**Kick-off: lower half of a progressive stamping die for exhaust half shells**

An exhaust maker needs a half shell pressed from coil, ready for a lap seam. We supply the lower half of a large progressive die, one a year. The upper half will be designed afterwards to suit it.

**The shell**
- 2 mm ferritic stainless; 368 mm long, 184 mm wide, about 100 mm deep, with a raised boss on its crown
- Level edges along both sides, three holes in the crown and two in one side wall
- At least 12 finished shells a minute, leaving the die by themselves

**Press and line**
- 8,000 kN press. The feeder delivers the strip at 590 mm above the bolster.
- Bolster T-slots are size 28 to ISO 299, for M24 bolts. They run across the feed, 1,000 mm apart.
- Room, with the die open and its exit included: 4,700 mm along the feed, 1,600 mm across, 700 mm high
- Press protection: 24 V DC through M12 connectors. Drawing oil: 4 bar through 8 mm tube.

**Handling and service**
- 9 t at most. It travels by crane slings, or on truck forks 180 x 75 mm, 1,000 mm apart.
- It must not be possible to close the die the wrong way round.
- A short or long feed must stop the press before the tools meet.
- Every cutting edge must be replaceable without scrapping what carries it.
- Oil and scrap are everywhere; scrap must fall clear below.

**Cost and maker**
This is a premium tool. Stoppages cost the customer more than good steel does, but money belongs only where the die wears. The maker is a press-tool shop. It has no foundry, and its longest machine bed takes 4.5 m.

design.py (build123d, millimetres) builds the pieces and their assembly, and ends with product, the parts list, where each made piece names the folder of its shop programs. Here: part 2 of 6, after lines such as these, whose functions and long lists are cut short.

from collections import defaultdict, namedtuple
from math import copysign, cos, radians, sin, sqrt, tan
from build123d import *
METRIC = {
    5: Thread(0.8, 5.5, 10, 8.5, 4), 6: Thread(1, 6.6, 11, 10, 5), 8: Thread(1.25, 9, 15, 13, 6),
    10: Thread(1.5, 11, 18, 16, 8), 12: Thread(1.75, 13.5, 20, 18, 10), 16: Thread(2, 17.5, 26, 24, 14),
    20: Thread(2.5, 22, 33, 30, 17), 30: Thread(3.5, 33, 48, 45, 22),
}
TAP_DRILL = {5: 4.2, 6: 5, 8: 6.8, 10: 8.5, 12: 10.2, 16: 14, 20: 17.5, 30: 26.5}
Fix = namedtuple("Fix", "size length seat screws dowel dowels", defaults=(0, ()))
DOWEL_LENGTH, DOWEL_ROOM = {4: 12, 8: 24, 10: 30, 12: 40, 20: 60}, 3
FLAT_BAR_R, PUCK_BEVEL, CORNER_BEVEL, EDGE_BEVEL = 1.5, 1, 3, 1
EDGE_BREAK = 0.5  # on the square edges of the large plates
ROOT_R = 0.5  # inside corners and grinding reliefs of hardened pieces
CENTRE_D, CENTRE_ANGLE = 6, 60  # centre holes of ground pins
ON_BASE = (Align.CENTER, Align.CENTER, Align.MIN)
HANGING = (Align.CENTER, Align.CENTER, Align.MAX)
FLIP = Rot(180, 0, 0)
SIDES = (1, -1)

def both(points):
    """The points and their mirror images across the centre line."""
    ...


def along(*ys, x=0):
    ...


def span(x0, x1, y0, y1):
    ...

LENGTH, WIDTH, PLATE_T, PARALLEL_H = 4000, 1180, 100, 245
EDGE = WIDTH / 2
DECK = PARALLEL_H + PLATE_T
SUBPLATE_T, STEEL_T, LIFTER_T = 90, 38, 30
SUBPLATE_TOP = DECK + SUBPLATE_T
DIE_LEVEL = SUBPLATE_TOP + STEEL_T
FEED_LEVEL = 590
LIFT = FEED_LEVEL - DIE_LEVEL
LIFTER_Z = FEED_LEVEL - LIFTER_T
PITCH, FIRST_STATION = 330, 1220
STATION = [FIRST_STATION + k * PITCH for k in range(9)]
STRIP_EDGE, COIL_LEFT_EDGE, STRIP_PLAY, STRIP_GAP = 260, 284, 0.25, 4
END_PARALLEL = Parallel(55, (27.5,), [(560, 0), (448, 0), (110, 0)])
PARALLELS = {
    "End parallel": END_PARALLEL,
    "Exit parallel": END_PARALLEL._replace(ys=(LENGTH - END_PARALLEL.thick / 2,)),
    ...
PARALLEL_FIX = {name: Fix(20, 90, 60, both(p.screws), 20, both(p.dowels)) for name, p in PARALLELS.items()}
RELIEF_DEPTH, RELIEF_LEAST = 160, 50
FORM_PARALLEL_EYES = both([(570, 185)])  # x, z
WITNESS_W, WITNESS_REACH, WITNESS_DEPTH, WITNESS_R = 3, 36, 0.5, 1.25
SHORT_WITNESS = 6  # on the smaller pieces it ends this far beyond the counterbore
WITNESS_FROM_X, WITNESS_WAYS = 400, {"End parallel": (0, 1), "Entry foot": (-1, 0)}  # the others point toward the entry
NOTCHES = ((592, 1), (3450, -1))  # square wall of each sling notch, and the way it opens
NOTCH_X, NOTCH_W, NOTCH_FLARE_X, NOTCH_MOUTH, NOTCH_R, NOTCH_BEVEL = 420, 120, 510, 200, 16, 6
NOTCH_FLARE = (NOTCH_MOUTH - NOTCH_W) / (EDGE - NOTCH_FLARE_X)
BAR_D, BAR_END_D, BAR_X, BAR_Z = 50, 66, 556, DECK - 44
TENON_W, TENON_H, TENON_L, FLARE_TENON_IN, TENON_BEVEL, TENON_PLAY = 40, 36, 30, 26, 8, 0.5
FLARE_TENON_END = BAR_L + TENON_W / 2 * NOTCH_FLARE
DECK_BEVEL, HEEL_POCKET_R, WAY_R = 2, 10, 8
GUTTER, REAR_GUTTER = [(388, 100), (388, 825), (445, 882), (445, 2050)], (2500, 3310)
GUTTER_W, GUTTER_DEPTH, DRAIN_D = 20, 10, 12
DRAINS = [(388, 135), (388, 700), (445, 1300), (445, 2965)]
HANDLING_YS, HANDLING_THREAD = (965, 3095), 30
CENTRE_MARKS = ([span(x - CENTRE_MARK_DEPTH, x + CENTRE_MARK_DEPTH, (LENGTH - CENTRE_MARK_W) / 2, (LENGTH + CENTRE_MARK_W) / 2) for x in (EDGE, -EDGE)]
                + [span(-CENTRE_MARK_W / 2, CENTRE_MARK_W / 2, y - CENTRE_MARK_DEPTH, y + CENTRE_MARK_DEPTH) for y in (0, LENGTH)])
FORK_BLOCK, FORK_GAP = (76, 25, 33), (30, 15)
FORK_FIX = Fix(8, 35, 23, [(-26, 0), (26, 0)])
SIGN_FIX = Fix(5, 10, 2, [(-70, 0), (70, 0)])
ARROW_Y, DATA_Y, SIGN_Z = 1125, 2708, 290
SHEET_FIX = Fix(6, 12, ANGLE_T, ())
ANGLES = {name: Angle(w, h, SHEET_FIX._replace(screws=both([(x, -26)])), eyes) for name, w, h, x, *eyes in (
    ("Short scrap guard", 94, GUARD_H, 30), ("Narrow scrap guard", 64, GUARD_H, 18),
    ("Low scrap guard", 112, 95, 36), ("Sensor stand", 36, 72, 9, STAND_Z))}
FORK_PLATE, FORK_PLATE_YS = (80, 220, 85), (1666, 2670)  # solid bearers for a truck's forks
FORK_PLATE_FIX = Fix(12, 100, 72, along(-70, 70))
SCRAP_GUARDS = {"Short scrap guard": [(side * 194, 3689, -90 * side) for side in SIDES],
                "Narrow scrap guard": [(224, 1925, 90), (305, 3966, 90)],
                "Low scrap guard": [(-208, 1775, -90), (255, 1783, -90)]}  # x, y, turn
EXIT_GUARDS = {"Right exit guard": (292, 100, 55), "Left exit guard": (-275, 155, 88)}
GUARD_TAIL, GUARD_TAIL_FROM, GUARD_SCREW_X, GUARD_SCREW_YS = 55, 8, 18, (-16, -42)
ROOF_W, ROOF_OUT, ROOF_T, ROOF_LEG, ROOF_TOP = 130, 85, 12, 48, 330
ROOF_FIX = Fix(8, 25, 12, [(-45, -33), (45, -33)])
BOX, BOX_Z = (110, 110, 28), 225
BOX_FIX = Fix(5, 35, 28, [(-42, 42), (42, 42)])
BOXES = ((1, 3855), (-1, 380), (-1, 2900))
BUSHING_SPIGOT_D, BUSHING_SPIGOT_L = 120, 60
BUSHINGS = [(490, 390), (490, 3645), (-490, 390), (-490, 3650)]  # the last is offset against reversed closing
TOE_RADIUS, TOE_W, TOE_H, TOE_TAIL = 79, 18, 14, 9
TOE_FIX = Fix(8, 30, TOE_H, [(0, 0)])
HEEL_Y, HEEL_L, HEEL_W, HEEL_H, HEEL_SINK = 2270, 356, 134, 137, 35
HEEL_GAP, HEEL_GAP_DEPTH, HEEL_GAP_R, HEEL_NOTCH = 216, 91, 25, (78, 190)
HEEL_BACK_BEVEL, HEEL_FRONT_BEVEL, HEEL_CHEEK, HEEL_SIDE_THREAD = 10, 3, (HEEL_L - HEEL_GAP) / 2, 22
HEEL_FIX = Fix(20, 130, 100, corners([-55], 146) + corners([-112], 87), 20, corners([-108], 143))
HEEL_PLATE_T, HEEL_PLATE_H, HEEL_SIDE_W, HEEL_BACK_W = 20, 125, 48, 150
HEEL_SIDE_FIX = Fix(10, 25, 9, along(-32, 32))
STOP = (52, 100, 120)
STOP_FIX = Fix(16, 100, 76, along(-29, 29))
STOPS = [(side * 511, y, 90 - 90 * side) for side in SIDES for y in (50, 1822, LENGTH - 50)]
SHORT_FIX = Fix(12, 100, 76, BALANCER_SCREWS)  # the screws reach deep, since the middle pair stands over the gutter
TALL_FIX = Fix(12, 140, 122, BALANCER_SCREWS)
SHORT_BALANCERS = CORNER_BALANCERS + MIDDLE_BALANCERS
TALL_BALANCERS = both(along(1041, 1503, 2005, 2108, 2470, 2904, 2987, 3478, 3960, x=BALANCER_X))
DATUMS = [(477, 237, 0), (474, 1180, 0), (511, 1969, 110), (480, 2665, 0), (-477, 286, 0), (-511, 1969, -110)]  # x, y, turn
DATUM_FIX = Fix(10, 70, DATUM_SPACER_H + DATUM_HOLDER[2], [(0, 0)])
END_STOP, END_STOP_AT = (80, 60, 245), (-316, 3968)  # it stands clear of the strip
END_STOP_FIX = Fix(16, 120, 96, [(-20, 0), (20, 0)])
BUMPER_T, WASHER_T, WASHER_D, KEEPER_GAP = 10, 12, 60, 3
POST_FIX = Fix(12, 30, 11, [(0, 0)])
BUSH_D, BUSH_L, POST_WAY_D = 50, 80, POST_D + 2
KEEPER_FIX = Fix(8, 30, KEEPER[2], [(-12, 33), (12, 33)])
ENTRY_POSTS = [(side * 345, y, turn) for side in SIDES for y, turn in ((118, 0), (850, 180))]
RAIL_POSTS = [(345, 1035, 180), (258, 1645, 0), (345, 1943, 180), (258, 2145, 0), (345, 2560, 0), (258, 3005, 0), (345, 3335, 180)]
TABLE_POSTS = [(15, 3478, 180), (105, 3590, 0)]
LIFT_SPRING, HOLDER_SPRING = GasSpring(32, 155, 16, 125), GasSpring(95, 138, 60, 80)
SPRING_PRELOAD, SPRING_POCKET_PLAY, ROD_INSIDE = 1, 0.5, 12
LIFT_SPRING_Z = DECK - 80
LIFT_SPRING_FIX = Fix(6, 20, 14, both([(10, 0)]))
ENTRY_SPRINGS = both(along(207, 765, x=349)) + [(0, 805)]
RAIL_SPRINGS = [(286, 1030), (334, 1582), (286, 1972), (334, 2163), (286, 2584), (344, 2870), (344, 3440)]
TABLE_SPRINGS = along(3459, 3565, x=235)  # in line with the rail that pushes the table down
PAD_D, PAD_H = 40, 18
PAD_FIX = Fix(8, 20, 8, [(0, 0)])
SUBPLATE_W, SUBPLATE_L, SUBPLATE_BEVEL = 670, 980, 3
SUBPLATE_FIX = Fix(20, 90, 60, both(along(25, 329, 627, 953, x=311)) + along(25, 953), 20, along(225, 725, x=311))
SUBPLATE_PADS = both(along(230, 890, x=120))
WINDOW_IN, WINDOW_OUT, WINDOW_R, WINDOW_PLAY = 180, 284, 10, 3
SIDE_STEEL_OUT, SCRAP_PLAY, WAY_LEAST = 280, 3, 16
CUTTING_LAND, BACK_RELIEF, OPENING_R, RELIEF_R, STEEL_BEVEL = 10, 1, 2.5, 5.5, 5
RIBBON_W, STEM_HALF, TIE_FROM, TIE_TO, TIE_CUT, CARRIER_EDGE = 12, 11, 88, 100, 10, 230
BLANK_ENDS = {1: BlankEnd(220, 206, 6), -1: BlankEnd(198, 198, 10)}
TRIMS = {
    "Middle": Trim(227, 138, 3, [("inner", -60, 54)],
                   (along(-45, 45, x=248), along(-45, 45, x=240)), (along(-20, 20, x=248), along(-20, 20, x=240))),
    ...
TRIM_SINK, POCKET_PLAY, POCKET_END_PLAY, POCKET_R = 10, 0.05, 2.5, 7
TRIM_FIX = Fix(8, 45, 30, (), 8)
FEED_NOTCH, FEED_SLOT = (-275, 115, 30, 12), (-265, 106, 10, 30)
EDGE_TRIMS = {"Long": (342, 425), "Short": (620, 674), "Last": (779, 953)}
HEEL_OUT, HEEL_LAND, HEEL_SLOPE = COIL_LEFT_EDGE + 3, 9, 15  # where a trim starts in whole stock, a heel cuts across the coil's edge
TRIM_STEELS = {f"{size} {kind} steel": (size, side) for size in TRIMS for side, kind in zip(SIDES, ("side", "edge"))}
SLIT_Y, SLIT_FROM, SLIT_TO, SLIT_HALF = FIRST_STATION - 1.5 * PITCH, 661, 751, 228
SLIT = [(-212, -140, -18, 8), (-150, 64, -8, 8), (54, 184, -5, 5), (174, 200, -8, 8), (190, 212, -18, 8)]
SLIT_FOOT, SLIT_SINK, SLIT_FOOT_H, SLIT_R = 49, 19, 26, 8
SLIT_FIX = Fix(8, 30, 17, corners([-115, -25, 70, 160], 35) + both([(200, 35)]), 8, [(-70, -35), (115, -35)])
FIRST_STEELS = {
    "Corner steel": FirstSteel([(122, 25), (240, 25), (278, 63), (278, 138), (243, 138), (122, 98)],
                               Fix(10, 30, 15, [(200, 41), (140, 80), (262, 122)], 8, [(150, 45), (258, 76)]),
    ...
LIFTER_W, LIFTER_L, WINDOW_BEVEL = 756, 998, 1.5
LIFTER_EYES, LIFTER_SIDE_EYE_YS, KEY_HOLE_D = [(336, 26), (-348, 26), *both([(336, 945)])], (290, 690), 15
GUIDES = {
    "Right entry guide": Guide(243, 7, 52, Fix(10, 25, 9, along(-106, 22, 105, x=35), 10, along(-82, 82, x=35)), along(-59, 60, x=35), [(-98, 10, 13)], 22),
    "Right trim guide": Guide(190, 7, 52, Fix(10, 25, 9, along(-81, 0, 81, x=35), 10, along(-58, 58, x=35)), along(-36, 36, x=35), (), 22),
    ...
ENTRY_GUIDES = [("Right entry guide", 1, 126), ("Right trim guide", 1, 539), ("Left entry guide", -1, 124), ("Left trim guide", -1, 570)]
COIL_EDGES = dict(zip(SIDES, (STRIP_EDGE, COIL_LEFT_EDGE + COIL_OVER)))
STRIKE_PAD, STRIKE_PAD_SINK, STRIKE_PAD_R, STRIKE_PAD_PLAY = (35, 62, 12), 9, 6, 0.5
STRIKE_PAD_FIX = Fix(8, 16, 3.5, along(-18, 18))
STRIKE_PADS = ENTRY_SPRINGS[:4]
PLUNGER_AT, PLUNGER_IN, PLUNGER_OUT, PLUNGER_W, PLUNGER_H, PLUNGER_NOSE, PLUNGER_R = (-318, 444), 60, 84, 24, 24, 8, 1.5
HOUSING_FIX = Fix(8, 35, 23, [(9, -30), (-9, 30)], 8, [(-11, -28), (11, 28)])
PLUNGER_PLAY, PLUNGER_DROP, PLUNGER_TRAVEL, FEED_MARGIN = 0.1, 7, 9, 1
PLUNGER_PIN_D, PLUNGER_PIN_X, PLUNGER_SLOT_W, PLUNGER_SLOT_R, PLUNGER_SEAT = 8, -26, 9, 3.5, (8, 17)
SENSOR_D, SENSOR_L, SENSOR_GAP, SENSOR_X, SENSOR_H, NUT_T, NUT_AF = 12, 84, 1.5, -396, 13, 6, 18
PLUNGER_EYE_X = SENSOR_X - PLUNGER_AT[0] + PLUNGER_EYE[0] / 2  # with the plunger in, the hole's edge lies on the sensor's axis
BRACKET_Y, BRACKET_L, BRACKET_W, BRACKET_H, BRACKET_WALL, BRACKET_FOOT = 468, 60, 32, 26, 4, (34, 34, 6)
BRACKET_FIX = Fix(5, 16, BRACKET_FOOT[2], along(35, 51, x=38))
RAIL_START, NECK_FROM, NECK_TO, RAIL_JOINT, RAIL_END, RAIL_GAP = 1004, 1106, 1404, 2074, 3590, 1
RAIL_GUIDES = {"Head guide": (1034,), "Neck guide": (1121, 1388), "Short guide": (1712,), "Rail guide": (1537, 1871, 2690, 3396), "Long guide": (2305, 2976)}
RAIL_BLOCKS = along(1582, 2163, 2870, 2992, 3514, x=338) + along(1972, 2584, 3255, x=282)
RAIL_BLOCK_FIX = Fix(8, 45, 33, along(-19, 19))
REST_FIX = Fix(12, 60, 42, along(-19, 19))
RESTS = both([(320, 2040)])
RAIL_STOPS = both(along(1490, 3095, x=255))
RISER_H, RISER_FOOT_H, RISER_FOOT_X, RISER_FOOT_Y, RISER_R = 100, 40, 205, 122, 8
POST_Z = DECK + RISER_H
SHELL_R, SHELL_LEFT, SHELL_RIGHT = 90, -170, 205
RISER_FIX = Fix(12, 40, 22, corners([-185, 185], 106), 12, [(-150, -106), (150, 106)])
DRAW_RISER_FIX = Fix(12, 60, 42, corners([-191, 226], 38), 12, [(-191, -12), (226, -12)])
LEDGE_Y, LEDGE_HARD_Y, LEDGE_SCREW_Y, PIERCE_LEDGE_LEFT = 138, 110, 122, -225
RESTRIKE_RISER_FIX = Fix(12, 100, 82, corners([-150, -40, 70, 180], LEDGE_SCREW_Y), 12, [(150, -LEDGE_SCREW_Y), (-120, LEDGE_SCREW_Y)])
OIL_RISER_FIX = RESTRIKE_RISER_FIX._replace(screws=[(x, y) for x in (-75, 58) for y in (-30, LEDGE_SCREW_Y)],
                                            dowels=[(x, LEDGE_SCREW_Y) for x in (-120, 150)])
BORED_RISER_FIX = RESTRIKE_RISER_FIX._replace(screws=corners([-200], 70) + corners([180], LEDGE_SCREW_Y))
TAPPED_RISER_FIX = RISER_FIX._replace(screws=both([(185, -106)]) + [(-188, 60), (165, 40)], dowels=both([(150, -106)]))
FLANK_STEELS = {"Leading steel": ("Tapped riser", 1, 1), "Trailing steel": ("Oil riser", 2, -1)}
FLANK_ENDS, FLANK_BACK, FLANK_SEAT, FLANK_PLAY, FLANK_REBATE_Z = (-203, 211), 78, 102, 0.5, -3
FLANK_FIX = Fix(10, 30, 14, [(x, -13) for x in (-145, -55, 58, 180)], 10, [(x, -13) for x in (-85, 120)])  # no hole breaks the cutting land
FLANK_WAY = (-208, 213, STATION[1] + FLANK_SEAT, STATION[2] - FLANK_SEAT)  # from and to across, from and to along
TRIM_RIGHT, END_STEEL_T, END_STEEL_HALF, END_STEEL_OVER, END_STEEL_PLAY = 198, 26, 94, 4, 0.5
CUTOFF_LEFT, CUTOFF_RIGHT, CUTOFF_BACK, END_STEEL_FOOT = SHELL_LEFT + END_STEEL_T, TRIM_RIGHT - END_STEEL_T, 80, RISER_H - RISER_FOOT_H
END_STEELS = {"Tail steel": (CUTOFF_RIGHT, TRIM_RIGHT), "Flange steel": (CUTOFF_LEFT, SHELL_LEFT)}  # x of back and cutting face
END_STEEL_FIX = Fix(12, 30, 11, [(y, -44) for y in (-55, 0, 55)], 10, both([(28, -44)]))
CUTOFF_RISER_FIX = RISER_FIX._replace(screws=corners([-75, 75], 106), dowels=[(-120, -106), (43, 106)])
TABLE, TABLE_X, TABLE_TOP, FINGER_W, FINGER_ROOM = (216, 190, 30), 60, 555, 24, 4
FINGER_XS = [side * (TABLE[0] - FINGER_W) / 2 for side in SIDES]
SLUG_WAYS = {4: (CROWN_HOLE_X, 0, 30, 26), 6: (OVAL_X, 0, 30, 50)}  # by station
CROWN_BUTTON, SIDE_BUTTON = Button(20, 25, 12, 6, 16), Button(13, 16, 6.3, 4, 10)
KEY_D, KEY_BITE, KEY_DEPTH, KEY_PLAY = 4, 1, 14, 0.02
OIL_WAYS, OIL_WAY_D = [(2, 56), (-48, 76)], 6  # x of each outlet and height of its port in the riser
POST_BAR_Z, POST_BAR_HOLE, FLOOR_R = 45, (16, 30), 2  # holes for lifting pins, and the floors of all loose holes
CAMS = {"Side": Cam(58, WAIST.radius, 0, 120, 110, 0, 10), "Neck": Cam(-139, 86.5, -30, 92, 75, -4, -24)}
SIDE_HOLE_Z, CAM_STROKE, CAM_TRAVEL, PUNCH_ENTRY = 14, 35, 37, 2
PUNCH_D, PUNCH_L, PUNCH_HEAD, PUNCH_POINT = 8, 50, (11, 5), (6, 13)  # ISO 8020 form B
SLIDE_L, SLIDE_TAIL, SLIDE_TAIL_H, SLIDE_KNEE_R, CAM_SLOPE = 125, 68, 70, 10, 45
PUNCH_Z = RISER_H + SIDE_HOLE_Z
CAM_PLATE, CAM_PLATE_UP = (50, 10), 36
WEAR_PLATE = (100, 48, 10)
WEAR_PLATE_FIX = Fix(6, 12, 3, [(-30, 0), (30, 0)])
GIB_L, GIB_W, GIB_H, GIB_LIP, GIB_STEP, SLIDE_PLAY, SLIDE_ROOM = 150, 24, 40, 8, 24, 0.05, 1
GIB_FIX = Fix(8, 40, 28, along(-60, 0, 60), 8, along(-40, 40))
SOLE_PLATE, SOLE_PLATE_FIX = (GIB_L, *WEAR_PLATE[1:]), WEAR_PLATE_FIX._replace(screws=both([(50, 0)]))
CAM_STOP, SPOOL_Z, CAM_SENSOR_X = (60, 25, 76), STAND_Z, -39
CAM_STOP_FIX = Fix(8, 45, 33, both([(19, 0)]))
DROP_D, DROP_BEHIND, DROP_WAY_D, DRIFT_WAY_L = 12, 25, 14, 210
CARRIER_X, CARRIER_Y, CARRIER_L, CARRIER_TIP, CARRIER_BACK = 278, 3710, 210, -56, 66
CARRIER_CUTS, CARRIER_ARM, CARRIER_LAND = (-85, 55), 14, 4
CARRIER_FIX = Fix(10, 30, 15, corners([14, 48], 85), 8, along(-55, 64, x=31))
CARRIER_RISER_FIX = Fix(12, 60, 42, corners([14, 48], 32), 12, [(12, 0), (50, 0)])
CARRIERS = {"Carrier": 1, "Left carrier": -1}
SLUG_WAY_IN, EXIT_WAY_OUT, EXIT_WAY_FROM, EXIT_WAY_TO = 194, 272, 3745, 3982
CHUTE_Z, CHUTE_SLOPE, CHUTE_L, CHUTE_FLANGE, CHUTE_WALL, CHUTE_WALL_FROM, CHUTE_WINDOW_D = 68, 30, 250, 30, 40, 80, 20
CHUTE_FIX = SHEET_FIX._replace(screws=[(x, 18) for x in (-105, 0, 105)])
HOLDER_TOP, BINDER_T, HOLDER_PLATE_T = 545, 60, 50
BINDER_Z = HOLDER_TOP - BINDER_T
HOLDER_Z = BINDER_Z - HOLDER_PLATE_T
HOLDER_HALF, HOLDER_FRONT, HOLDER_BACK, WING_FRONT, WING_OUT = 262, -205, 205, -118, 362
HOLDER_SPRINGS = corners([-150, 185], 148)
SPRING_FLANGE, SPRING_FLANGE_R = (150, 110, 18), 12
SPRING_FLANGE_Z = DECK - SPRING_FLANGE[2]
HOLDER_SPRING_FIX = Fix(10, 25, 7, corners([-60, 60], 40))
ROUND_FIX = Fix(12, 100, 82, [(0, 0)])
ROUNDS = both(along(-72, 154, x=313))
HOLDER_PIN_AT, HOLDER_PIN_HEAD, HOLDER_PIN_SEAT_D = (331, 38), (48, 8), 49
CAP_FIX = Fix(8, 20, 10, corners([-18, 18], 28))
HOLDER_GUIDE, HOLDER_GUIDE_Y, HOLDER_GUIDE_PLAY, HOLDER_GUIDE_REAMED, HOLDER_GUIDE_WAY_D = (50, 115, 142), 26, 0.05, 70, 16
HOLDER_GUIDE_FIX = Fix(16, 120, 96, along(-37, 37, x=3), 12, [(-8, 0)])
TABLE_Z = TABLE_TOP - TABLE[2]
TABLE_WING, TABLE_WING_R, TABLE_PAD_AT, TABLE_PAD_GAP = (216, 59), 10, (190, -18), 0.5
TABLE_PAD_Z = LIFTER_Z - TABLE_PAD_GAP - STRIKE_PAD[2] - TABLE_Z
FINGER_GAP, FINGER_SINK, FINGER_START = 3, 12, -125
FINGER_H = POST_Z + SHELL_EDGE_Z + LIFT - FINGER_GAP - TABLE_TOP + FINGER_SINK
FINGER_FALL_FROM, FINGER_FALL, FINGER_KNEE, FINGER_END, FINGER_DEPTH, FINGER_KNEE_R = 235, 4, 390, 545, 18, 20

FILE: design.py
FINGER_KNEE_Z = FINGER_H - (FINGER_KNEE - FINGER_FALL_FROM) * tan(radians(FINGER_FALL))
FINGER_END_Z = FINGER_KNEE_Z - (FINGER_END - FINGER_KNEE) * tan(radians(CHUTE_SLOPE))
FINGER_UNDERSIDE = [(FINGER_START, 0), (FINGER_FALL_FROM, 0), (FINGER_KNEE, FINGER_KNEE_Z - FINGER_DEPTH), (FINGER_END, FINGER_END_Z - FINGER_DEPTH)]
FINGER_FIX = Fix(8, 16, 7, along(-70, 0, 70))
FINGER_SEATS = [span(x - FINGER_W / 2 - 1, x + FINGER_W / 2 + 1, -TABLE[1] / 2 - 15, TABLE[1] / 2 + 15) for x in FINGER_XS]
TABLE_STOP_H = TABLE_Z - LIFT - DECK
TABLE_STOP_FIX = Fix(8, 45, 33, [(0, 0)])

# ---------------------------------------------------------------- cables, gas and oil lines
LINE_D, OIL_HOSE_D = 5, 8
CLIP_W, CLIP_T, CLIP_REACH = 10, 0.8, 11
CLIP_FIX = Fix(5, 10, CLIP_T, [(CLIP_REACH, 0)])
SOCKET_D, SOCKET_INSERT_D, SOCKET_L, SOCKET_YS = 16, 8.2, 10, (-25, 10)  # M12 sockets, IEC 61076-2-101
SOCKET_THREAD, PLUG_PIN_D, PLUG_PIN_L, PLUG_PIN_CIRCLE = 12, 1, 7, 5
DUST_CAP_D, DUST_CAP_DEPTH, DUST_CAP_TOP = 16, 8, 3
EXIT_SENSOR_X, EXIT_BRACKET_Z, CABLE_WAY_D, CABLE_WAY_Z = 50, 335, 20, 205
STAND_REACH = 64  # from a stand to its sensor's face
BEAM_Y, BEAM_XS, REFLECTOR = 3392, (-303, 340), (30, 7, 12)  # a light beam across the deck finds a fallen shell; diameter, thickness and stud
PANEL, PANEL_Y, PANEL_Z, PANEL_PORT, GAUGE_D = (170, 64, 40), 1238, 300, 68, 50
PANEL_FIX = Fix(8, 45, 33, [(-48, 0), (48, 0)])
TEE_D, TEE_H, TEE_STEM_D, TEE_DROP = 22, 16, 14, 8
MANIFOLD, MANIFOLD_AT, MANIFOLD_PORTS = (50, 40, 34), (-560, 1450), [(-12, 22), (12, 22)]
MANIFOLD_FIX = Fix(6, 35, 26, [(-17, -11), (17, -11)])
FITTING_AF, FITTING_L, ELBOW_D = 14, 18, 13  # push-in 8


# ---------------------------------------------------------------- where the screwed pieces sit
def on(z, points, dy=0):
    """Places at height z, each from x, y and perhaps a turn."""
    return [Location((x, y + dy, z), (0, 0, turn[0] if turn else 0)) for x, y, *turn in points]


def under(points, z=0):
    """Places on a face that looks down."""
    return [at * FLIP for at in on(z, points)]


def spots(places, points):
    return [at * Pos(x, y) for at in places for x, y in points]


def wall(origin, normal):
    """A place on an upright face: z out of it, y up."""
    return Plane(origin, x_dir=Vector(0, 0, 1).cross(Vector(normal)), z_dir=normal).location


def flank(side, y, z):
    return wall((side * EDGE, y, z), (side, 0, 0))


def exit_face(x, z):
    return wall((x, LENGTH, z), (0, 1, 0))


def guide_place(side, y, edge=STRIP_EDGE):
    return Location((side * (edge + STRIP_PLAY), y, FEED_LEVEL), (0, 0, 90 - 90 * side))


def rail_of(side, y):
    return f"{'Right' if side > 0 else 'Left'} {'front' if y < RAIL_JOINT else 'rear'} rail"


PLATE_AT, SUBPLATE_AT, LIFTER_AT = Pos(0, 0, PARALLEL_H), Pos(0, 0, DECK), Pos(0, 0, LIFTER_Z)
HOLDER_AT, BINDER_AT = Pos(0, STATION[0], HOLDER_Z), Pos(0, STATION[0], BINDER_Z)
TABLE_AT, CUTOFF_AT = Pos(TABLE_X, STATION[7], TABLE_Z), Pos(0, STATION[8], DECK)
PLUNGER_PLACE = Pos(*PLUNGER_AT, FEED_LEVEL)
PLUNGER_FIX = HOUSING_FIX._replace(screws=(), dowel=PLUNGER_PIN_D, dowels=[(PLUNGER_PIN_X, 0)])
BRACKET_AT = Pos(SENSOR_X, BRACKET_Y, FEED_LEVEL)
EXIT_BRACKET_AT = exit_face(EXIT_SENSOR_X, EXIT_BRACKET_Z) * Rot(0, 0, 180)
PANEL_AT = flank(-1, PANEL_Y, PANEL_Z)
OIL_PORTS = [wall((x, LEDGE_Y, z), (0, 1, 0)) for x, z in OIL_WAYS]
ELBOW_MOUTH = wall((FITTING_L, 0, FITTING_L), (1, 0, 0))
# Clips: the line runs through each along its y
CLIPS = {
    "Feed sensor cable": on(DECK, [(-462, 486, 90), (-525, 486, 90)]),
    "Exit sensor cable": under([(EXIT_SENSOR_X, 3840, 0), (80, 3705, 25), (205, 3600, 90), (290, 3600, 90), (460, 3725, 90), (550, 3725, 90)], PARALLEL_H),
    "Side cam cable": on(DECK, [(x, 2705, -90) for x in (-80, -290, -545)]),
    "Neck cam cable": on(DECK, [(x, 2745, 90) for x in (-410, -545)]),
    "Beam cable": on(DECK, [(-402, 3270, 0), (-402, 3140, 0), (-545, 3050, 90)]),
    **{f"Gas feed {k}": under([(-385, STATION[0] + y, -90)], PARALLEL_H) for k, (_, y) in enumerate(HOLDER_SPRINGS[:2], 1)},
}
HOSE_CLIPS = {"Oil line 1": on(DECK, [(-478, 1715, -45), (-300, 1852, -50)]), "Oil line 2": on(DECK, [(-497, 1733, 135), (-322, 1864, 130)])}
CLIP_KINDS = {"Line clip": (LINE_D, CLIPS), "Hose clip": (OIL_HOSE_D, HOSE_CLIPS)}
ALL_POSTS = ENTRY_POSTS + [(side * x, y, turn) for side in SIDES for x, y, turn in RAIL_POSTS] + TABLE_POSTS
SHORT_POSTS = [post for post in ALL_POSTS if any(abs(post[1] - y) < (FORK_PLATE[1] + WASHER_D) / 2 for y in FORK_PLATE_YS)]
ALL_LIFT_SPRINGS = ENTRY_SPRINGS + both(RAIL_SPRINGS) + TABLE_SPRINGS
HOLDER_PINS = [(x, y + STATION[0]) for x, y in both([HOLDER_PIN_AT])]
BUSHES = [(x, y) for x, y, _ in ALL_POSTS] + HOLDER_PINS
SPRING_FLANGE_SEATS = [(x, y + STATION[0], SPRING_FLANGE[0] + 2 * SPRING_POCKET_PLAY, SPRING_FLANGE[1] + 2 * SPRING_POCKET_PLAY) for x, y in HOLDER_SPRINGS]
PLATE_FIX = PARALLEL_FIX["End parallel"]._replace(
    screws=[(x, y + dy) for row in PARALLELS.values() for y in row.ys for x, dy in both(row.screws)],
    dowels=[(x, y + dy) for row in PARALLELS.values() for y in row.ys for x, dy in both(row.dowels)])
LIFTER_SIDE_EYES = [wall((side * LIFTER_W / 2, y, LIFTER_T / 2), (side, 0, 0)) for side in SIDES for y in LIFTER_SIDE_EYE_YS]
PLUNGER_EYE_PLACE = wall((PLUNGER_EYE_X, PLUNGER_W / 2, SENSOR_H - PLUNGER_PLAY), (0, 1, 0))
SENSOR_HOLE_PLACE = wall((0, 0, SENSOR_H), (0, -1, 0))
HANDLING_HOLES = [flank(side, y, PLATE_T / 2) for side in SIDES for y in HANDLING_YS]
FORM_PARALLEL_HOLES = [wall((x, -PARALLELS["Form parallel"].thick / 2, z), (0, -1, 0)) for x, z in FORM_PARALLEL_EYES]
STOP_HOLE_PLACE = wall((STOP[0] / 2, 0, STOP[2] / 2), (1, 0, 0))
HEEL_PLATE_Z = HEEL_H - HEEL_PLATE_H / 2
HEEL_SIDE_PLACES = [wall((-HEEL_SIDE_W / 2 - 1, side * HEEL_GAP / 2, HEEL_PLATE_Z), (0, -side, 0)) for side in SIDES]
HEEL_SIDE_HOLES = spots([at * Pos(0, 0, -HEEL_CHEEK) * FLIP for at in HEEL_SIDE_PLACES], HEEL_SIDE_FIX.screws)
HEEL_BACK_PLACE = wall((-HEEL_GAP_DEPTH, 0, HEEL_PLATE_Z), (1, 0, 0))
POST_BAR_HOLES = [wall((x, 0, POST_BAR_Z), (side, 0, 0)) for x, side in zip((SHELL_RIGHT, SHELL_LEFT), SIDES)]
END_STEEL_PLACES = {name: wall((back, 0, 0), (copysign(1, back), 0, 0)) for name, (back, _) in END_STEELS.items()}
CHUTE_PLACE = wall(((CUTOFF_LEFT + CUTOFF_RIGHT) / 2, CUTOFF_BACK, CHUTE_Z), (0, 1, 0))
CABLE_WAY_PLACE = wall((EXIT_SENSOR_X, END_PARALLEL.thick / 2, CABLE_WAY_Z), (0, 1, 0))
# On the cam post: where each punch meets the post, with y along its stroke; the buttons' faces; the holes that the slugs drop through
SIDE_HOLES = [Location((cam.x, -sqrt(cam.radius ** 2 - SIDE_HOLE_Z ** 2), SIDE_HOLE_Z), (0, 0, cam.turn)) for cam in CAMS.values()]
SIDE_BUTTONS = [at * wall((0, 0, 0), (0, -1, 0)) for at in SIDE_HOLES]
DROPS = [tuple(at.position)[:2] for at in spots(SIDE_HOLES, [(0, DROP_BEHIND)])]
# A slide's origin lies on the deck under its front face
SLIDES = [Pos(0, STATION[6], POST_Z) * at * Pos(-cam.punch_x, PUNCH_ENTRY - PUNCH_L - CAM_STROKE, -PUNCH_Z) for cam, at in zip(CAMS.values(), SIDE_HOLES)]
SPOOL_PLACE = wall((0, -SLIDE_L, SPOOL_Z), (0, -1, 0))
SPOOL_WAY_PLACE = wall((0, -CAM_STOP[1] / 2, SPOOL_Z), (0, -1, 0))
# A sensor looks along its stand's y. Beside each cam's spring it sees the slide's tail once that is right back.
CAM_STANDS = spots(SLIDES, [(CAM_SENSOR_X, -SLIDE_L - SENSOR_GAP - STAND_REACH)])
BEAM_STANDS = on(DECK, [(x, BEAM_Y, copysign(90, x)) for x in BEAM_XS])


def cam_plate_place(cam):
    return Pos(cam.plate_x, SLIDE_TAIL - SLIDE_L, SLIDE_TAIL_H) * Rot(CAM_SLOPE, 0, 0) * Pos(0, CAM_PLATE_UP)


def retainer_place(cam):
    return wall((cam.punch_x, 0, PUNCH_Z), (0, 1, 0))


def handed(fix, side):
    """A fixing as it is (1), or mirrored in x (-1)."""
    return fix._replace(screws=[(side * x, y) for x, y in fix.screws], dowels=[(side * x, y) for x, y in fix.dowels])


def steel_fix(size, side):
    trim, k = TRIMS[size], SIDES.index(side)
    return handed(TRIM_FIX._replace(screws=trim.screws[k], dowels=trim.dowels[k]), side)


def flank_place(side):
    return wall((0, side * FLANK_BACK, 0), (0, side, 0))


def key_x(button):
    return (button.d + KEY_D) / 2 - KEY_BITE


def key_places(form):
    """The mouths of the holes for the dowels that clock a post's buttons."""
    if "keyed" in form.details:
        return [Pos(x + key_x(CROWN_BUTTON), y, z) for x, y, z in form.buttons]
    return spots(SIDE_BUTTONS, [(key_x(SIDE_BUTTON), 0)]) if "cams" in form.details else []


def middle_and_size(x0, x1, y0, y1):
    return (x0 + x1) / 2, (y0 + y1) / 2, abs(x1 - x0), abs(y1 - y0)


def slots(spans, side=1, y=0):
    """Openings (x, y, width, length) from their limits across and along."""
    return [middle_and_size(side * x0, side * x1, y + y0, y + y1) for x0, x1, y0, y1 in spans]


def steel_pocket(size, side):
    out, end = SIDE_STEEL_OUT + POCKET_PLAY if side > 0 else HEEL_OUT + SCRAP_PLAY, TRIMS[size].length / 2 + POCKET_END_PLAY
    return slots([(WINDOW_IN + WINDOW_PLAY - POCKET_PLAY, out, -end, end)], side, TRIMS[size].y)[0]


def widened(rows, play=SCRAP_PLAY):
    return [(x, y, w + 2 * play, l + 2 * play) for x, y, w, l in rows]


def lanes(side):
    """From and to across, of each kind of cut at one end of the blank."""
    crown, corner, slot = BLANK_ENDS[side]
    ribbon = crown + slot + RIBBON_W
    return {"inner": (crown, crown + slot), "outer": (ribbon, ribbon + slot), "corner": (corner, CARRIER_EDGE), "across": (corner, ribbon + slot)}


def steel_slots(size, side, y=0, **wider):
    """A side steel's openings. The ribbons' ends need no cuts of their own where they lie within the corner's."""
    trim, across = TRIMS[size], lanes(side) | wider
    cuts = [(*across[lane], y0, y1) for lane, y0, y1 in trim.cuts if lane != "across" or across[lane] != across["corner"]]
    return slots(cuts, side, FIRST_STATION - trim.before * PITCH - trim.y + y)


def steel_ways(size, side):
    """The ways under a side steel; two slots that lie side by side share one."""
    trim, across = TRIMS[size], lanes(side)
    shared = {"inner": (across["inner"][0], across["outer"][1])} if len(trim.cuts) > 1 else {}
    more = WAY_LEAST - BLANK_ENDS[side].slot
    return [(x, y, w + (2 * SCRAP_PLAY if size == "Long" and w > WAY_LEAST else more), l + 2 * SCRAP_PLAY)
            for x, y, w, l in steel_slots(size, side, trim.y, **shared)]


def around(rows):
    """One opening that takes in all of these."""
    xs, ys = ([row[k] + side * row[k + 2] / 2 for row in rows for side in SIDES] for k in (0, 1))
    return middle_and_size(min(xs), max(xs), min(ys), max(ys))


def exit_ways(face):
    """Beside an end steel's cutting face: the way of the carrier, widened where the shell's end needs it."""
    inner, carrier = abs(face) - END_STEEL_OVER, (SLUG_WAY_IN, EXIT_WAY_OUT, CARRIER_Y + CARRIER_CUTS[0] - SCRAP_PLAY, EXIT_WAY_TO)
    return slots([carrier, (inner, EXIT_WAY_OUT, EXIT_WAY_FROM, EXIT_WAY_TO)] if inner < SLUG_WAY_IN else [carrier], copysign(1, face))


def witness(x, y, u, v, reach=WITNESS_REACH):
    """The groove that runs from a screw in the direction (u, v)."""
    return x + u * reach / 2, y + v * reach / 2, reach if u else WITNESS_W, reach if v else WITNESS_W


def witness_reach(fix):
    return METRIC[fix.size].bore / 2 + SHORT_WITNESS


def post_witnesses(posts):
    return [witness(x, y, -copysign(1, x), 0, witness_reach(POST_FIX)) for x, y, _ in posts]


def guard_fix(x):
    return SHEET_FIX._replace(screws=along(*GUARD_SCREW_YS, x=copysign(GUARD_SCREW_X, x)))


Mount = namedtuple("Mount", "piece host fix places")
MOUNTS = [
    Mount("Toe clamp", "Shoe plate", TOE_FIX, [at * Rot(0, 0, a) * Pos(TOE_RADIUS, 0) for at in on(DECK, BUSHINGS) for a in range(45, 360, 90)]),
    Mount("Heel block", "Shoe plate", HEEL_FIX, on(DECK - HEEL_SINK, [(EDGE, HEEL_Y, 0), (-EDGE, HEEL_Y, 180)])),
    Mount("Stop block", "Shoe plate", STOP_FIX, on(DECK, STOPS)),
    Mount("Short balancer", "Shoe plate", SHORT_FIX, on(DECK, SHORT_BALANCERS)),
    Mount("Tall balancer", "Shoe plate", TALL_FIX, on(DECK, TALL_BALANCERS)),
    Mount("Datum spacer", "Shoe plate", DATUM_FIX, on(DECK, DATUMS)),
    Mount("End stop", "Shoe plate", END_STOP_FIX, on(DECK, [END_STOP_AT])),
    Mount("Trim subplate", "Shoe plate", SUBPLATE_FIX, [SUBPLATE_AT]),
    Mount("Keeper", "Shoe plate", KEEPER_FIX, on(DECK, ALL_POSTS)),
    Mount("Rail stop", "Shoe plate", REST_FIX, on(DECK, RAIL_STOPS)),
    Mount("Rest block", "Shoe plate", REST_FIX, on(DECK, RESTS)),
    Mount("Table stop", "Shoe plate", TABLE_STOP_FIX, on(DECK, [(TABLE_X, STATION[7])])),
    Mount("Bottoming pad", "Shoe plate", PAD_FIX, on(DECK, ROUNDS, STATION[0])),
    Mount("Draw riser", "Shoe plate", DRAW_RISER_FIX, on(DECK, along(STATION[0]))),
    Mount("Tapped riser", "Shoe plate", TAPPED_RISER_FIX, on(DECK, along(STATION[1]))),
    Mount("Cutoff riser", "Shoe plate", CUTOFF_RISER_FIX, on(DECK, along(STATION[8]))),
    Mount("Cam riser", "Shoe plate", RISER_FIX, on(DECK, along(STATION[6]))),
    Mount("Oil riser", "Shoe plate", OIL_RISER_FIX, on(DECK, along(STATION[2]))),
    Mount("Restrike riser", "Shoe plate", RESTRIKE_RISER_FIX, on(DECK, along(STATION[3]))),
    Mount("Bored riser", "Shoe plate", BORED_RISER_FIX, on(DECK, along(STATION[4]))),
    Mount("Sole plate", "Shoe plate", SOLE_PLATE_FIX, [at * Location((0, GIB_L / 2 - SLIDE_L), 90) for at in SLIDES]),
    Mount("Cam gib", "Shoe plate", GIB_FIX,
          [at * Location((side * (WEAR_PLATE[1] + GIB_W) / 2, GIB_L / 2 - SLIDE_L), 90 - 90 * side) for at in SLIDES for side in SIDES]),
    Mount("Cam stop", "Shoe plate", CAM_STOP_FIX, spots(SLIDES, [(0, -SLIDE_L - CAM_STOP[1] / 2)])),

    *[Mount(f"{name} riser", "Shoe plate", handed(CARRIER_RISER_FIX, side), on(DECK, [(side * CARRIER_X, CARRIER_Y)])) for name, side in CARRIERS.items()],
    *[Mount(f"{name} steel", f"{name} riser", handed(CARRIER_FIX, side), on(SUBPLATE_TOP, [(side * CARRIER_X, CARRIER_Y)])) for name, side in CARRIERS.items()],
    *[Mount(name, host, handed(FLANK_FIX, -side), [Pos(0, STATION[k], POST_Z) * flank_place(side)]) for name, (host, k, side) in FLANK_STEELS.items()],
    Mount("Holder guide", "Shoe plate", HOLDER_GUIDE_FIX,
          on(DECK, [(side * (WING_OUT + WEAR_PLATE[2] + HOLDER_GUIDE_PLAY + HOLDER_GUIDE[0] / 2), HOLDER_GUIDE_Y, 90 - 90 * side) for side in SIDES], STATION[0])),
    Mount("Centre fork", "Shoe plate", FORK_FIX, [wall((0, 0, DECK - FORK_BLOCK[1] / 2), (0, -1, 0))]),
    Mount("Arrow plate", "Shoe plate", SIGN_FIX, [flank(1, ARROW_Y, SIGN_Z)]),
    Mount("Data plate", "Shoe plate", SIGN_FIX, [flank(1, DATA_Y, SIGN_Z)]),
    *[Mount(name, "Shoe plate", ANGLES[name].fix, on(DECK, points)) for name, points in SCRAP_GUARDS.items()],
    *[Mount(name, "Shoe plate", guard_fix(x), [exit_face(x, DECK)]) for name, (x, _, _) in EXIT_GUARDS.items()],
    Mount("Exit chute", "Cutoff riser", CHUTE_FIX, [CUTOFF_AT * CHUTE_PLACE]),
    *[Mount(name, "Cutoff riser", END_STEEL_FIX, [CUTOFF_AT * Pos(0, 0, RISER_H) * at]) for name, at in END_STEEL_PLACES.items()],
    Mount("Holder gas spring body", "Shoe plate", HOLDER_SPRING_FIX, on(SPRING_FLANGE_Z, HOLDER_SPRINGS, STATION[0])),
    Mount("Sensor stand", "Shoe plate", ANGLES["Sensor stand"].fix, CAM_STANDS + BEAM_STANDS),
    Mount("Fork plate", "Shoe plate", FORK_PLATE_FIX, under(both(along(*FORK_PLATE_YS, x=EDGE - FORK_PLATE[0] / 2)), PARALLEL_H)),
    Mount("Box roof", "Shoe plate", ROOF_FIX, [flank(side, y, ROOF_TOP) for side, y in BOXES]),
    Mount("Junction box", "Shoe plate", BOX_FIX, [flank(side, y, BOX_Z) for side, y in BOXES]),
    Mount("Gas panel", "Shoe plate", PANEL_FIX, [PANEL_AT]),
    Mount("Oil manifold", "Shoe plate", MANIFOLD_FIX, on(DECK, [MANIFOLD_AT])),
    *[Mount(kind, "Shoe plate", CLIP_FIX, places) for kind, (_, lines) in CLIP_KINDS.items() for places in lines.values()],
    Mount("Bottoming pad", "Trim subplate", PAD_FIX, on(DIE_LEVEL - LIFTER_T - PAD_H, SUBPLATE_PADS)),
    Mount("Slit steel", "Trim subplate", SLIT_FIX, on(SUBPLATE_TOP - SLIT_SINK, along(SLIT_Y))),
    *[Mount(name, "Trim subplate", steel.fix, [Pos(0, 0, SUBPLATE_TOP)]) for name, steel in FIRST_STEELS.items()],
    *[Mount(name, "Trim subplate", steel_fix(size, side), on(SUBPLATE_TOP - TRIM_SINK, along(TRIMS[size].y))) for name, (size, side) in TRIM_STEELS.items()],
    *[Mount(name, "Entry lifter", GUIDES[name].fix, [guide_place(side, y, COIL_EDGES[side])]) for name, side, y in ENTRY_GUIDES],
    Mount("Strike pad", "Entry lifter", STRIKE_PAD_FIX, on(FEED_LEVEL - STRIKE_PAD_SINK, STRIKE_PADS)),
    Mount("Strike pad", "Lifter table", STRIKE_PAD_FIX, [TABLE_AT * Pos(*TABLE_PAD_AT, TABLE_PAD_Z)]),
    Mount("Plunger housing", "Entry lifter", HOUSING_FIX, [PLUNGER_PLACE]),
    Mount("Sensor bracket", "Entry lifter", BRACKET_FIX, [BRACKET_AT]),
    Mount("Sensor bracket", "Shoe plate", BRACKET_FIX, [EXIT_BRACKET_AT]),
    *[Mount(name, rail_of(side, y), GUIDES[name].fix, [guide_place(side, y)]) for name, ys in RAIL_GUIDES.items() for side in SIDES for y in ys],
    *[Mount("Rail block", rail_of(x, y), RAIL_BLOCK_FIX, on(FEED_LEVEL, [(x, y)])) for x, y in both(RAIL_BLOCKS)],
    Mount("Round balancer", "Holder plate", ROUND_FIX, on(BINDER_Z, ROUNDS, STATION[0])),
    Mount("Pin cap", "Holder plate", CAP_FIX, on(BINDER_Z, HOLDER_PINS)),
    Mount("Wear plate", "Holder plate", WEAR_PLATE_FIX,
          [wall((side * WING_OUT, STATION[0] + HOLDER_GUIDE_Y, HOLDER_Z + HOLDER_PLATE_T / 2), (side, 0, 0)) for side in SIDES]),
    Mount("Lifter finger", "Lifter table", FINGER_FIX, [TABLE_AT * Pos(x, 0, TABLE[2] - FINGER_SINK) for x in FINGER_XS]),
]

# Openings (x, y, width, length) of the slit and the first station, the edge scrap beside the left steels, and the wider ways under all the steels.
# The first length of edge scrap runs on beside the feed slot, as far as the notch.
CUT_OPENINGS = slots(SLIT, y=SLIT_Y) + [row for steel in FIRST_STEELS.values() for row in steel.openings]
EDGE_SCRAP = {size: middle_and_size(*(BACK_RELIEF - SCRAP_PLAY - x for x in (COIL_LEFT_EDGE, STRIP_EDGE)), *ends)
              for size, ends in (EDGE_TRIMS | {"Long": (EDGE_TRIMS["Long"][0], FEED_NOTCH[1] - FEED_NOTCH[3] / 2 + PITCH)}).items()}
SIDE_WAYS = [steel_ways(size, side) + widened([EDGE_SCRAP[size]] if side < 0 and size in EDGE_SCRAP else []) for size, side in TRIM_STEELS.values()]
SUBPLATE_WAYS = widened(CUT_OPENINGS) + [row for rows in SIDE_WAYS for row in rows]
STEEL_POCKETS = [steel_pocket(*row) for row in TRIM_STEELS.values()]
PLATE_WAYS = (widened(widened(CUT_OPENINGS) + [around(rows) for rows in SIDE_WAYS], 2 * BACK_RELIEF) + [middle_and_size(*FLANK_WAY)]
              + [row for _, face in END_STEELS.values() for row in exit_ways(face)]
              + widened([(x, STATION[k], w, l) for k, (x, _, w, l) in SLUG_WAYS.items()] + [(x, y + STATION[6], DROP_WAY_D, DROP_WAY_D) for x, y in DROPS]))
# What needs room under the plate: the posts' washers, spring screws and falling scrap
UNDER_PLATE = [(x, y, WASHER_D + 10, WASHER_D + 10) for x, y in BUSHES] + [(x, y, 100, 30) for x, y in ALL_LIFT_SPRINGS] + PLATE_WAYS
DECK_WITNESSES = [witness(side * x, y + dy, side * u, v) for name, row in PARALLELS.items() for u, v in [WITNESS_WAYS.get(name, (0, -1))]
                  for y in row.ys for x, dy in row.screws if x > WITNESS_FROM_X for side in SIDES]
HEEL_WITNESSES = [witness(x, y, -1, 0) for x, y in HEEL_FIX.screws[:2]] + [witness(x, y, 0, -1) for x, y in HEEL_FIX.screws[2:]]
SUBPLATE_WITNESSES = [witness(x, y, 0, 1 if y + WITNESS_REACH < SUBPLATE_L else -1) for x, y in SUBPLATE_FIX.screws]


# ---------------------------------------------------------------- features that many pieces share
def screw_holes(fix, top, places=(Location(),), dowels=True, root=0):
    """Counterbored screw holes and reamed dowel holes through a piece of that height."""
    thread, tops = METRIC[fix.size], [at * Pos(0, 0, top) for at in places]
    bores(spots(tops, fix.screws), thread.clear, top)
    if top > fix.seat:
        bores(spots(tops, fix.screws), thread.bore, top - fix.seat, root)
    if dowels:
        bores(spots(tops, fix.dowels), fix.dowel, top)


def hollow(floor, depth, root):
    """The room over a pocket's floor, with a radius where floor and wall meet."""
    with BuildPart() as room:
        raise_up(floor, depth)
        if root:
            fillet(room.edges().group_by(Axis.Z)[0], root)
    return room.part


def sink(places, shape, depth, root=0):
    """A pocket of that shape under each place."""
    room = Pos(0, 0, -depth) * hollow(shape, depth, root)
    with Locations(*places):
        add(room, mode=Mode.SUBTRACT)


def bores(places, d, depth, root=0):
    if places:
        sink(places, openings([(0, 0, d, d)], 0), depth, root)


def grinding_relief(r, z):
    """A half-round groove where a ground diameter meets its shoulder."""
    with Locations((0, 0, z)):
        Torus(r, ROOT_R, mode=Mode.SUBTRACT)


def centre_hole(place):
    with Locations(place):
        Cone(0, CENTRE_D / 2, CENTRE_D / 2 / tan(radians(CENTRE_ANGLE / 2)), align=HANGING, mode=Mode.SUBTRACT)


def thread_room(size, engaged):
    """Threaded two pitches deeper than the screw goes, drilled three pitches deeper again."""
    pitch = METRIC[size].pitch
    with BuildPart() as room:
        Cylinder(size / 2, engaged + 2 * pitch, align=HANGING)
        Cylinder(TAP_DRILL[size] / 2, engaged + 5 * pitch, align=HANGING)
    return room.part


def eye_holes(places, size):
    room = thread_room(size, 1.5 * size)
    with Locations(*places):
        add(room, mode=Mode.SUBTRACT)


def dowel_depth(d):
    return DOWEL_LENGTH[d] / 2 + DOWEL_ROOM


def seats(fixings):
    """The tapped and reamed holes that a host has for (fix, places) pairs."""
    rooms = []
    for fix, places in fixings:
        thread = thread_room(fix.size, fix.length - fix.seat)
        rooms += [at * thread for at in spots(places, fix.screws)]
        if fix.dowels:
            reamed = FLIP * hollow(openings([(0, 0, fix.dowel, fix.dowel)], 0), dowel_depth(fix.dowel), 0)
            rooms += [at * reamed for at in spots(places, fix.dowels)]
    add(rooms, mode=Mode.SUBTRACT)


def hard_seats(fix):
    """The threads and blind dowel holes in the base of a hardened piece that is screwed from below."""
    seats([(fix._replace(dowels=()), [FLIP])])
    bores(spots([FLIP], fix.dowels), fix.dowel, dowel_depth(fix.dowel), ROOT_R)


def seats_of(host, origin):
    seats([(m.fix, [origin.inverse() * at for at in m.places]) for m in MOUNTS if m.host == host])


def outline(points, radius=0):
    with BuildSketch() as shape:
        with BuildLine():
            Polyline(*points, close=True)
        make_face()
        if radius:
            fillet(shape.vertices(), radius)
    return shape.sketch


def openings(rows, radius):
    """Rounded openings (x, y, width, length); one as long as it is wide is round."""
    with BuildSketch() as shape:
        for x, y, w, l in rows:
            with Locations((x, y)):
                Circle(w / 2) if w == l else RectangleRounded(w, l, radius)
    return shape.sketch


def raise_up(sketch, height, z=0, mode=Mode.ADD):
    extrude(Pos(0, 0, z) * sketch, height, dir=(0, 0, 1), mode=mode)


def cut_up(sketch, height, z=0):
    raise_up(sketch, height, z, Mode.SUBTRACT)


def run_x(points, x0, x1, mode=Mode.SUBTRACT, radius=0):
    """A section of (y, z) points carried along x."""
    extrude(Plane.YZ.offset(x0) * outline(points, radius), x1 - x0, dir=(1, 0, 0), mode=mode)


def run_y(points, y0, y1, mode=Mode.SUBTRACT, radius=0):
    """A section of (x, z) points carried along y."""
    extrude(Plane.XZ.offset(-y0) * outline(points, radius), y1 - y0, dir=(0, 1, 0), mode=mode)


def edge_bevel(at, top):
    """The section of a chamfer mill that breaks a top edge."""
    return [(at, top - EDGE_BEVEL), (at + 2 * EDGE_BEVEL, top + EDGE_BEVEL), (at - 2 * EDGE_BEVEL, top + EDGE_BEVEL)]


def edge_breaks(blank):
    """What a chamfer mill takes off each square outside edge of a blank: the corners of its section, and its run along the edge."""
    normals = defaultdict(list)
    for axis in (Axis.X, Axis.Y, Axis.Z):
        for face in blank.faces().filter_by(axis):
            for edge in face.edges():
                normals[edge].append(face.normal_at())
    square, reach = [(edge, *pair) for edge, pair in normals.items() if len(pair) == 2 and edge.length > 5], EDGE_BREAK + 1
    return [([edge @ 0 + corner for corner in (u - v * reach, v - u * reach, u + v)], edge @ 1 - edge @ 0)
            for edge, u, v in square if not blank.is_inside(edge.center() + (u - v) * EDGE_BREAK)]


def add_deburred(blank):
    """The blank, with its square edges broken."""
    add(blank)
    add([Solid.extrude(Face(Wire.make_polygon(section)), run) for section, run in edge_breaks(blank)], mode=Mode.SUBTRACT)


def cornered(points):
    """An outline through points; a third number rounds that corner."""
    with BuildSketch() as shape:
        add(outline([point[:2] for point in points]))
        for r, z, radius in (point for point in points if len(point) == 3):
            fillet(shape.vertices().sort_by_distance((r, z, 0))[0], radius)
    return shape.sketch


def turn_profile(points):
    revolve(Plane.XZ * cornered(points), Axis.Z)


def bevelled(w, l, bevel):
    with BuildSketch() as shape:
        Rectangle(w, l)
        chamfer(shape.vertices(), bevel)
    return shape.sketch


def block(size, fix, bevel=CORNER_BEVEL):
    with BuildPart() as p:
        raise_up(bevelled(*size[:2], bevel), size[2])
        screw_holes(fix, size[2])
    return p.part


def bar_block(size, fix):
    """A length of flat bar, standing on end."""
    with BuildPart() as p:
        raise_up(openings([(0, 0, *size[:2])], FLAT_BAR_R), size[2])
        screw_holes(fix, size[2])
    return p.part


def puck(d, height, fix):
    with BuildPart() as p:
        Cylinder(d / 2, height, align=ON_BASE)
        chamfer(p.edges().filter_by(GeomType.CIRCLE), PUCK_BEVEL)
        screw_holes(fix, height)
    return p.part


def coil_spring(coil):
    with BuildPart() as p:
        turn_profile(span(coil.outer / 2 - coil.wire, coil.outer / 2, 0, coil.fitted))
    return p.part


# ---------------------------------------------------------------- shoe
def notch_corners(side, y, way):
    points = [(EDGE + 40, 0), (NOTCH_X, 0), (NOTCH_X, NOTCH_W), (NOTCH_FLARE_X, NOTCH_W), (EDGE + 40, NOTCH_MOUTH + 40 * NOTCH_FLARE)]
    return [(side * x, y + way * v) for x, v in points]


def sling_notch(side, y, way):
    with BuildSketch() as shape:
        add(outline(notch_corners(side, y, way)))
        fillet([v for v in shape.vertices() if abs(v.X) < NOTCH_X + 1], NOTCH_R)
    return shape.sketch


def tenon_pockets(side, y, way):
    """Under the square wall of a notch and under its flared wall."""
    half = TENON_W / 2 + TENON_PLAY
    return [middle_and_size(side * (BAR_X + x0), side * (BAR_X + x1), y + way * v0, y + way * v1) for x0, x1, v0, v1 in (
        (-half, half, -TENON_L - WAY_R, 2 * WAY_R), (-FLARE_TENON_IN - TENON_PLAY, half + 2 * WAY_R, NOTCH_W, FLARE_TENON_END + TENON_PLAY))]


TENON_POCKETS = [row for side in SIDES for y, way in NOTCHES for row in tenon_pockets(side, y, way)]
TENON_ROOF = BAR_Z + TENON_H / 2 - PARALLEL_H


def witness_grooves(rows, top):
    cut_up(openings(rows, WITNESS_R), WITNESS_DEPTH, top - WITNESS_DEPTH)


def short_witnesses(fix, top, turn):
    """A short groove from each screw, in the direction of that turn."""
    length = witness_reach(fix) - WITNESS_W / 2
    with BuildSketch() as groove:
        SlotCenterPoint((length / 2, 0), (0, 0), WITNESS_W)
    sink(on(top, [(x, y, turn) for x, y in fix.screws]), groove.sketch, WITNESS_DEPTH)


def gutter(side):
    with BuildSketch() as shape:
        with BuildLine():
            FilletPolyline(*[(side * x, y) for x, y in GUTTER], radius=GUTTER_W)
            offset(amount=GUTTER_W / 2)
        make_face()
        SlotCenterPoint(*along(sum(REAR_GUTTER) / 2, REAR_GUTTER[1], x=side * GUTTER[-1][0]), GUTTER_W)
    return shape.sketch


def plate_blank():
    with BuildPart() as p:
        Box(WIDTH, LENGTH, PLATE_T, align=(Align.CENTER, Align.MIN, Align.MIN))
        chamfer(p.edges().filter_by(Axis.Y).group_by(Axis.Z)[-1], DECK_BEVEL)
        for side in SIDES:
            for y, way in NOTCHES:
                notch = sling_notch(side, y, way)
                cut_up(notch, PLATE_T)
                extrude(Pos(0, 0, PLATE_T - NOTCH_BEVEL) * notch, NOTCH_BEVEL, dir=(0, 0, 1), taper=-45, mode=Mode.SUBTRACT)
            cut_up(gutter(side), GUTTER_DEPTH, PLATE_T - GUTTER_DEPTH)
            cut_up(openings([(side * EDGE, HEEL_Y, 2 * HEEL_W, HEEL_L)], HEEL_POCKET_R), HEEL_SINK, PLATE_T - HEEL_SINK)
            cut_up(openings([(side * EDGE, HEEL_Y, 2 * HEEL_NOTCH[0], HEEL_NOTCH[1])], NOTCH_R), PLATE_T)
    return p.part


def make_shoe_plate():
    with BuildPart() as p:
        add_deburred(plate_blank())
        for mark in CENTRE_MARKS:
            cut_up(outline(mark), PLATE_T)
        cut_up(openings(TENON_POCKETS, WAY_R), TENON_ROOF)
        cut_up(openings(PLATE_WAYS, WAY_R), PLATE_T)
        bores(on(PLATE_T, both(DRAINS)), DRAIN_D, PLATE_T)
        # guide bushings, lifter bushes and gas springs
        bores(on(PLATE_T, BUSHINGS), BUSHING_SPIGOT_D, PLATE_T)
        bores(on(PLATE_T, BUSHES), BUSH_D, BUSH_L)
        bores(on(PLATE_T, BUSHES), POST_WAY_D, PLATE_T)
        bores(on(PLATE_T, ALL_LIFT_SPRINGS), LIFT_SPRING.d + SPRING_POCKET_PLAY, DECK - LIFT_SPRING_Z)
        screw_holes(LIFT_SPRING_FIX, LIFT_SPRING_Z - PARALLEL_H, under(ALL_LIFT_SPRINGS, LIFT_SPRING_Z - PARALLEL_H))
        bores(on(PLATE_T, HOLDER_SPRINGS, STATION[0]), HOLDER_SPRING.d + SPRING_POCKET_PLAY, PLATE_T)
        cut_up(openings(SPRING_FLANGE_SEATS, SPRING_FLANGE_R), SPRING_FLANGE[2], PLATE_T - SPRING_FLANGE[2])
        # screws of the parallels, handling threads, and the seats of all that stands on the plate
        screw_holes(PLATE_FIX, PLATE_T)
        witness_grooves(DECK_WITNESSES, PLATE_T)
        eye_holes(HANDLING_HOLES, HANDLING_THREAD)
        seats_of("Shoe plate", PLATE_AT)
    return p.part


def reliefs(row):
    """From and to of each notch that a parallel needs; near neighbours run together."""
    spans = []
    for x0, x1 in sorted((x - max(w, RELIEF_LEAST) / 2, x + max(w, RELIEF_LEAST) / 2)
                         for x, y, w, l in UNDER_PLATE for at in row.ys if abs(y - at) < (row.thick + l) / 2 - 5):
        if spans and x0 < spans[-1][1] + 25:
            spans[-1][1] = max(x1, spans[-1][1])
        else:
            spans.append([x0, x1])
    return spans
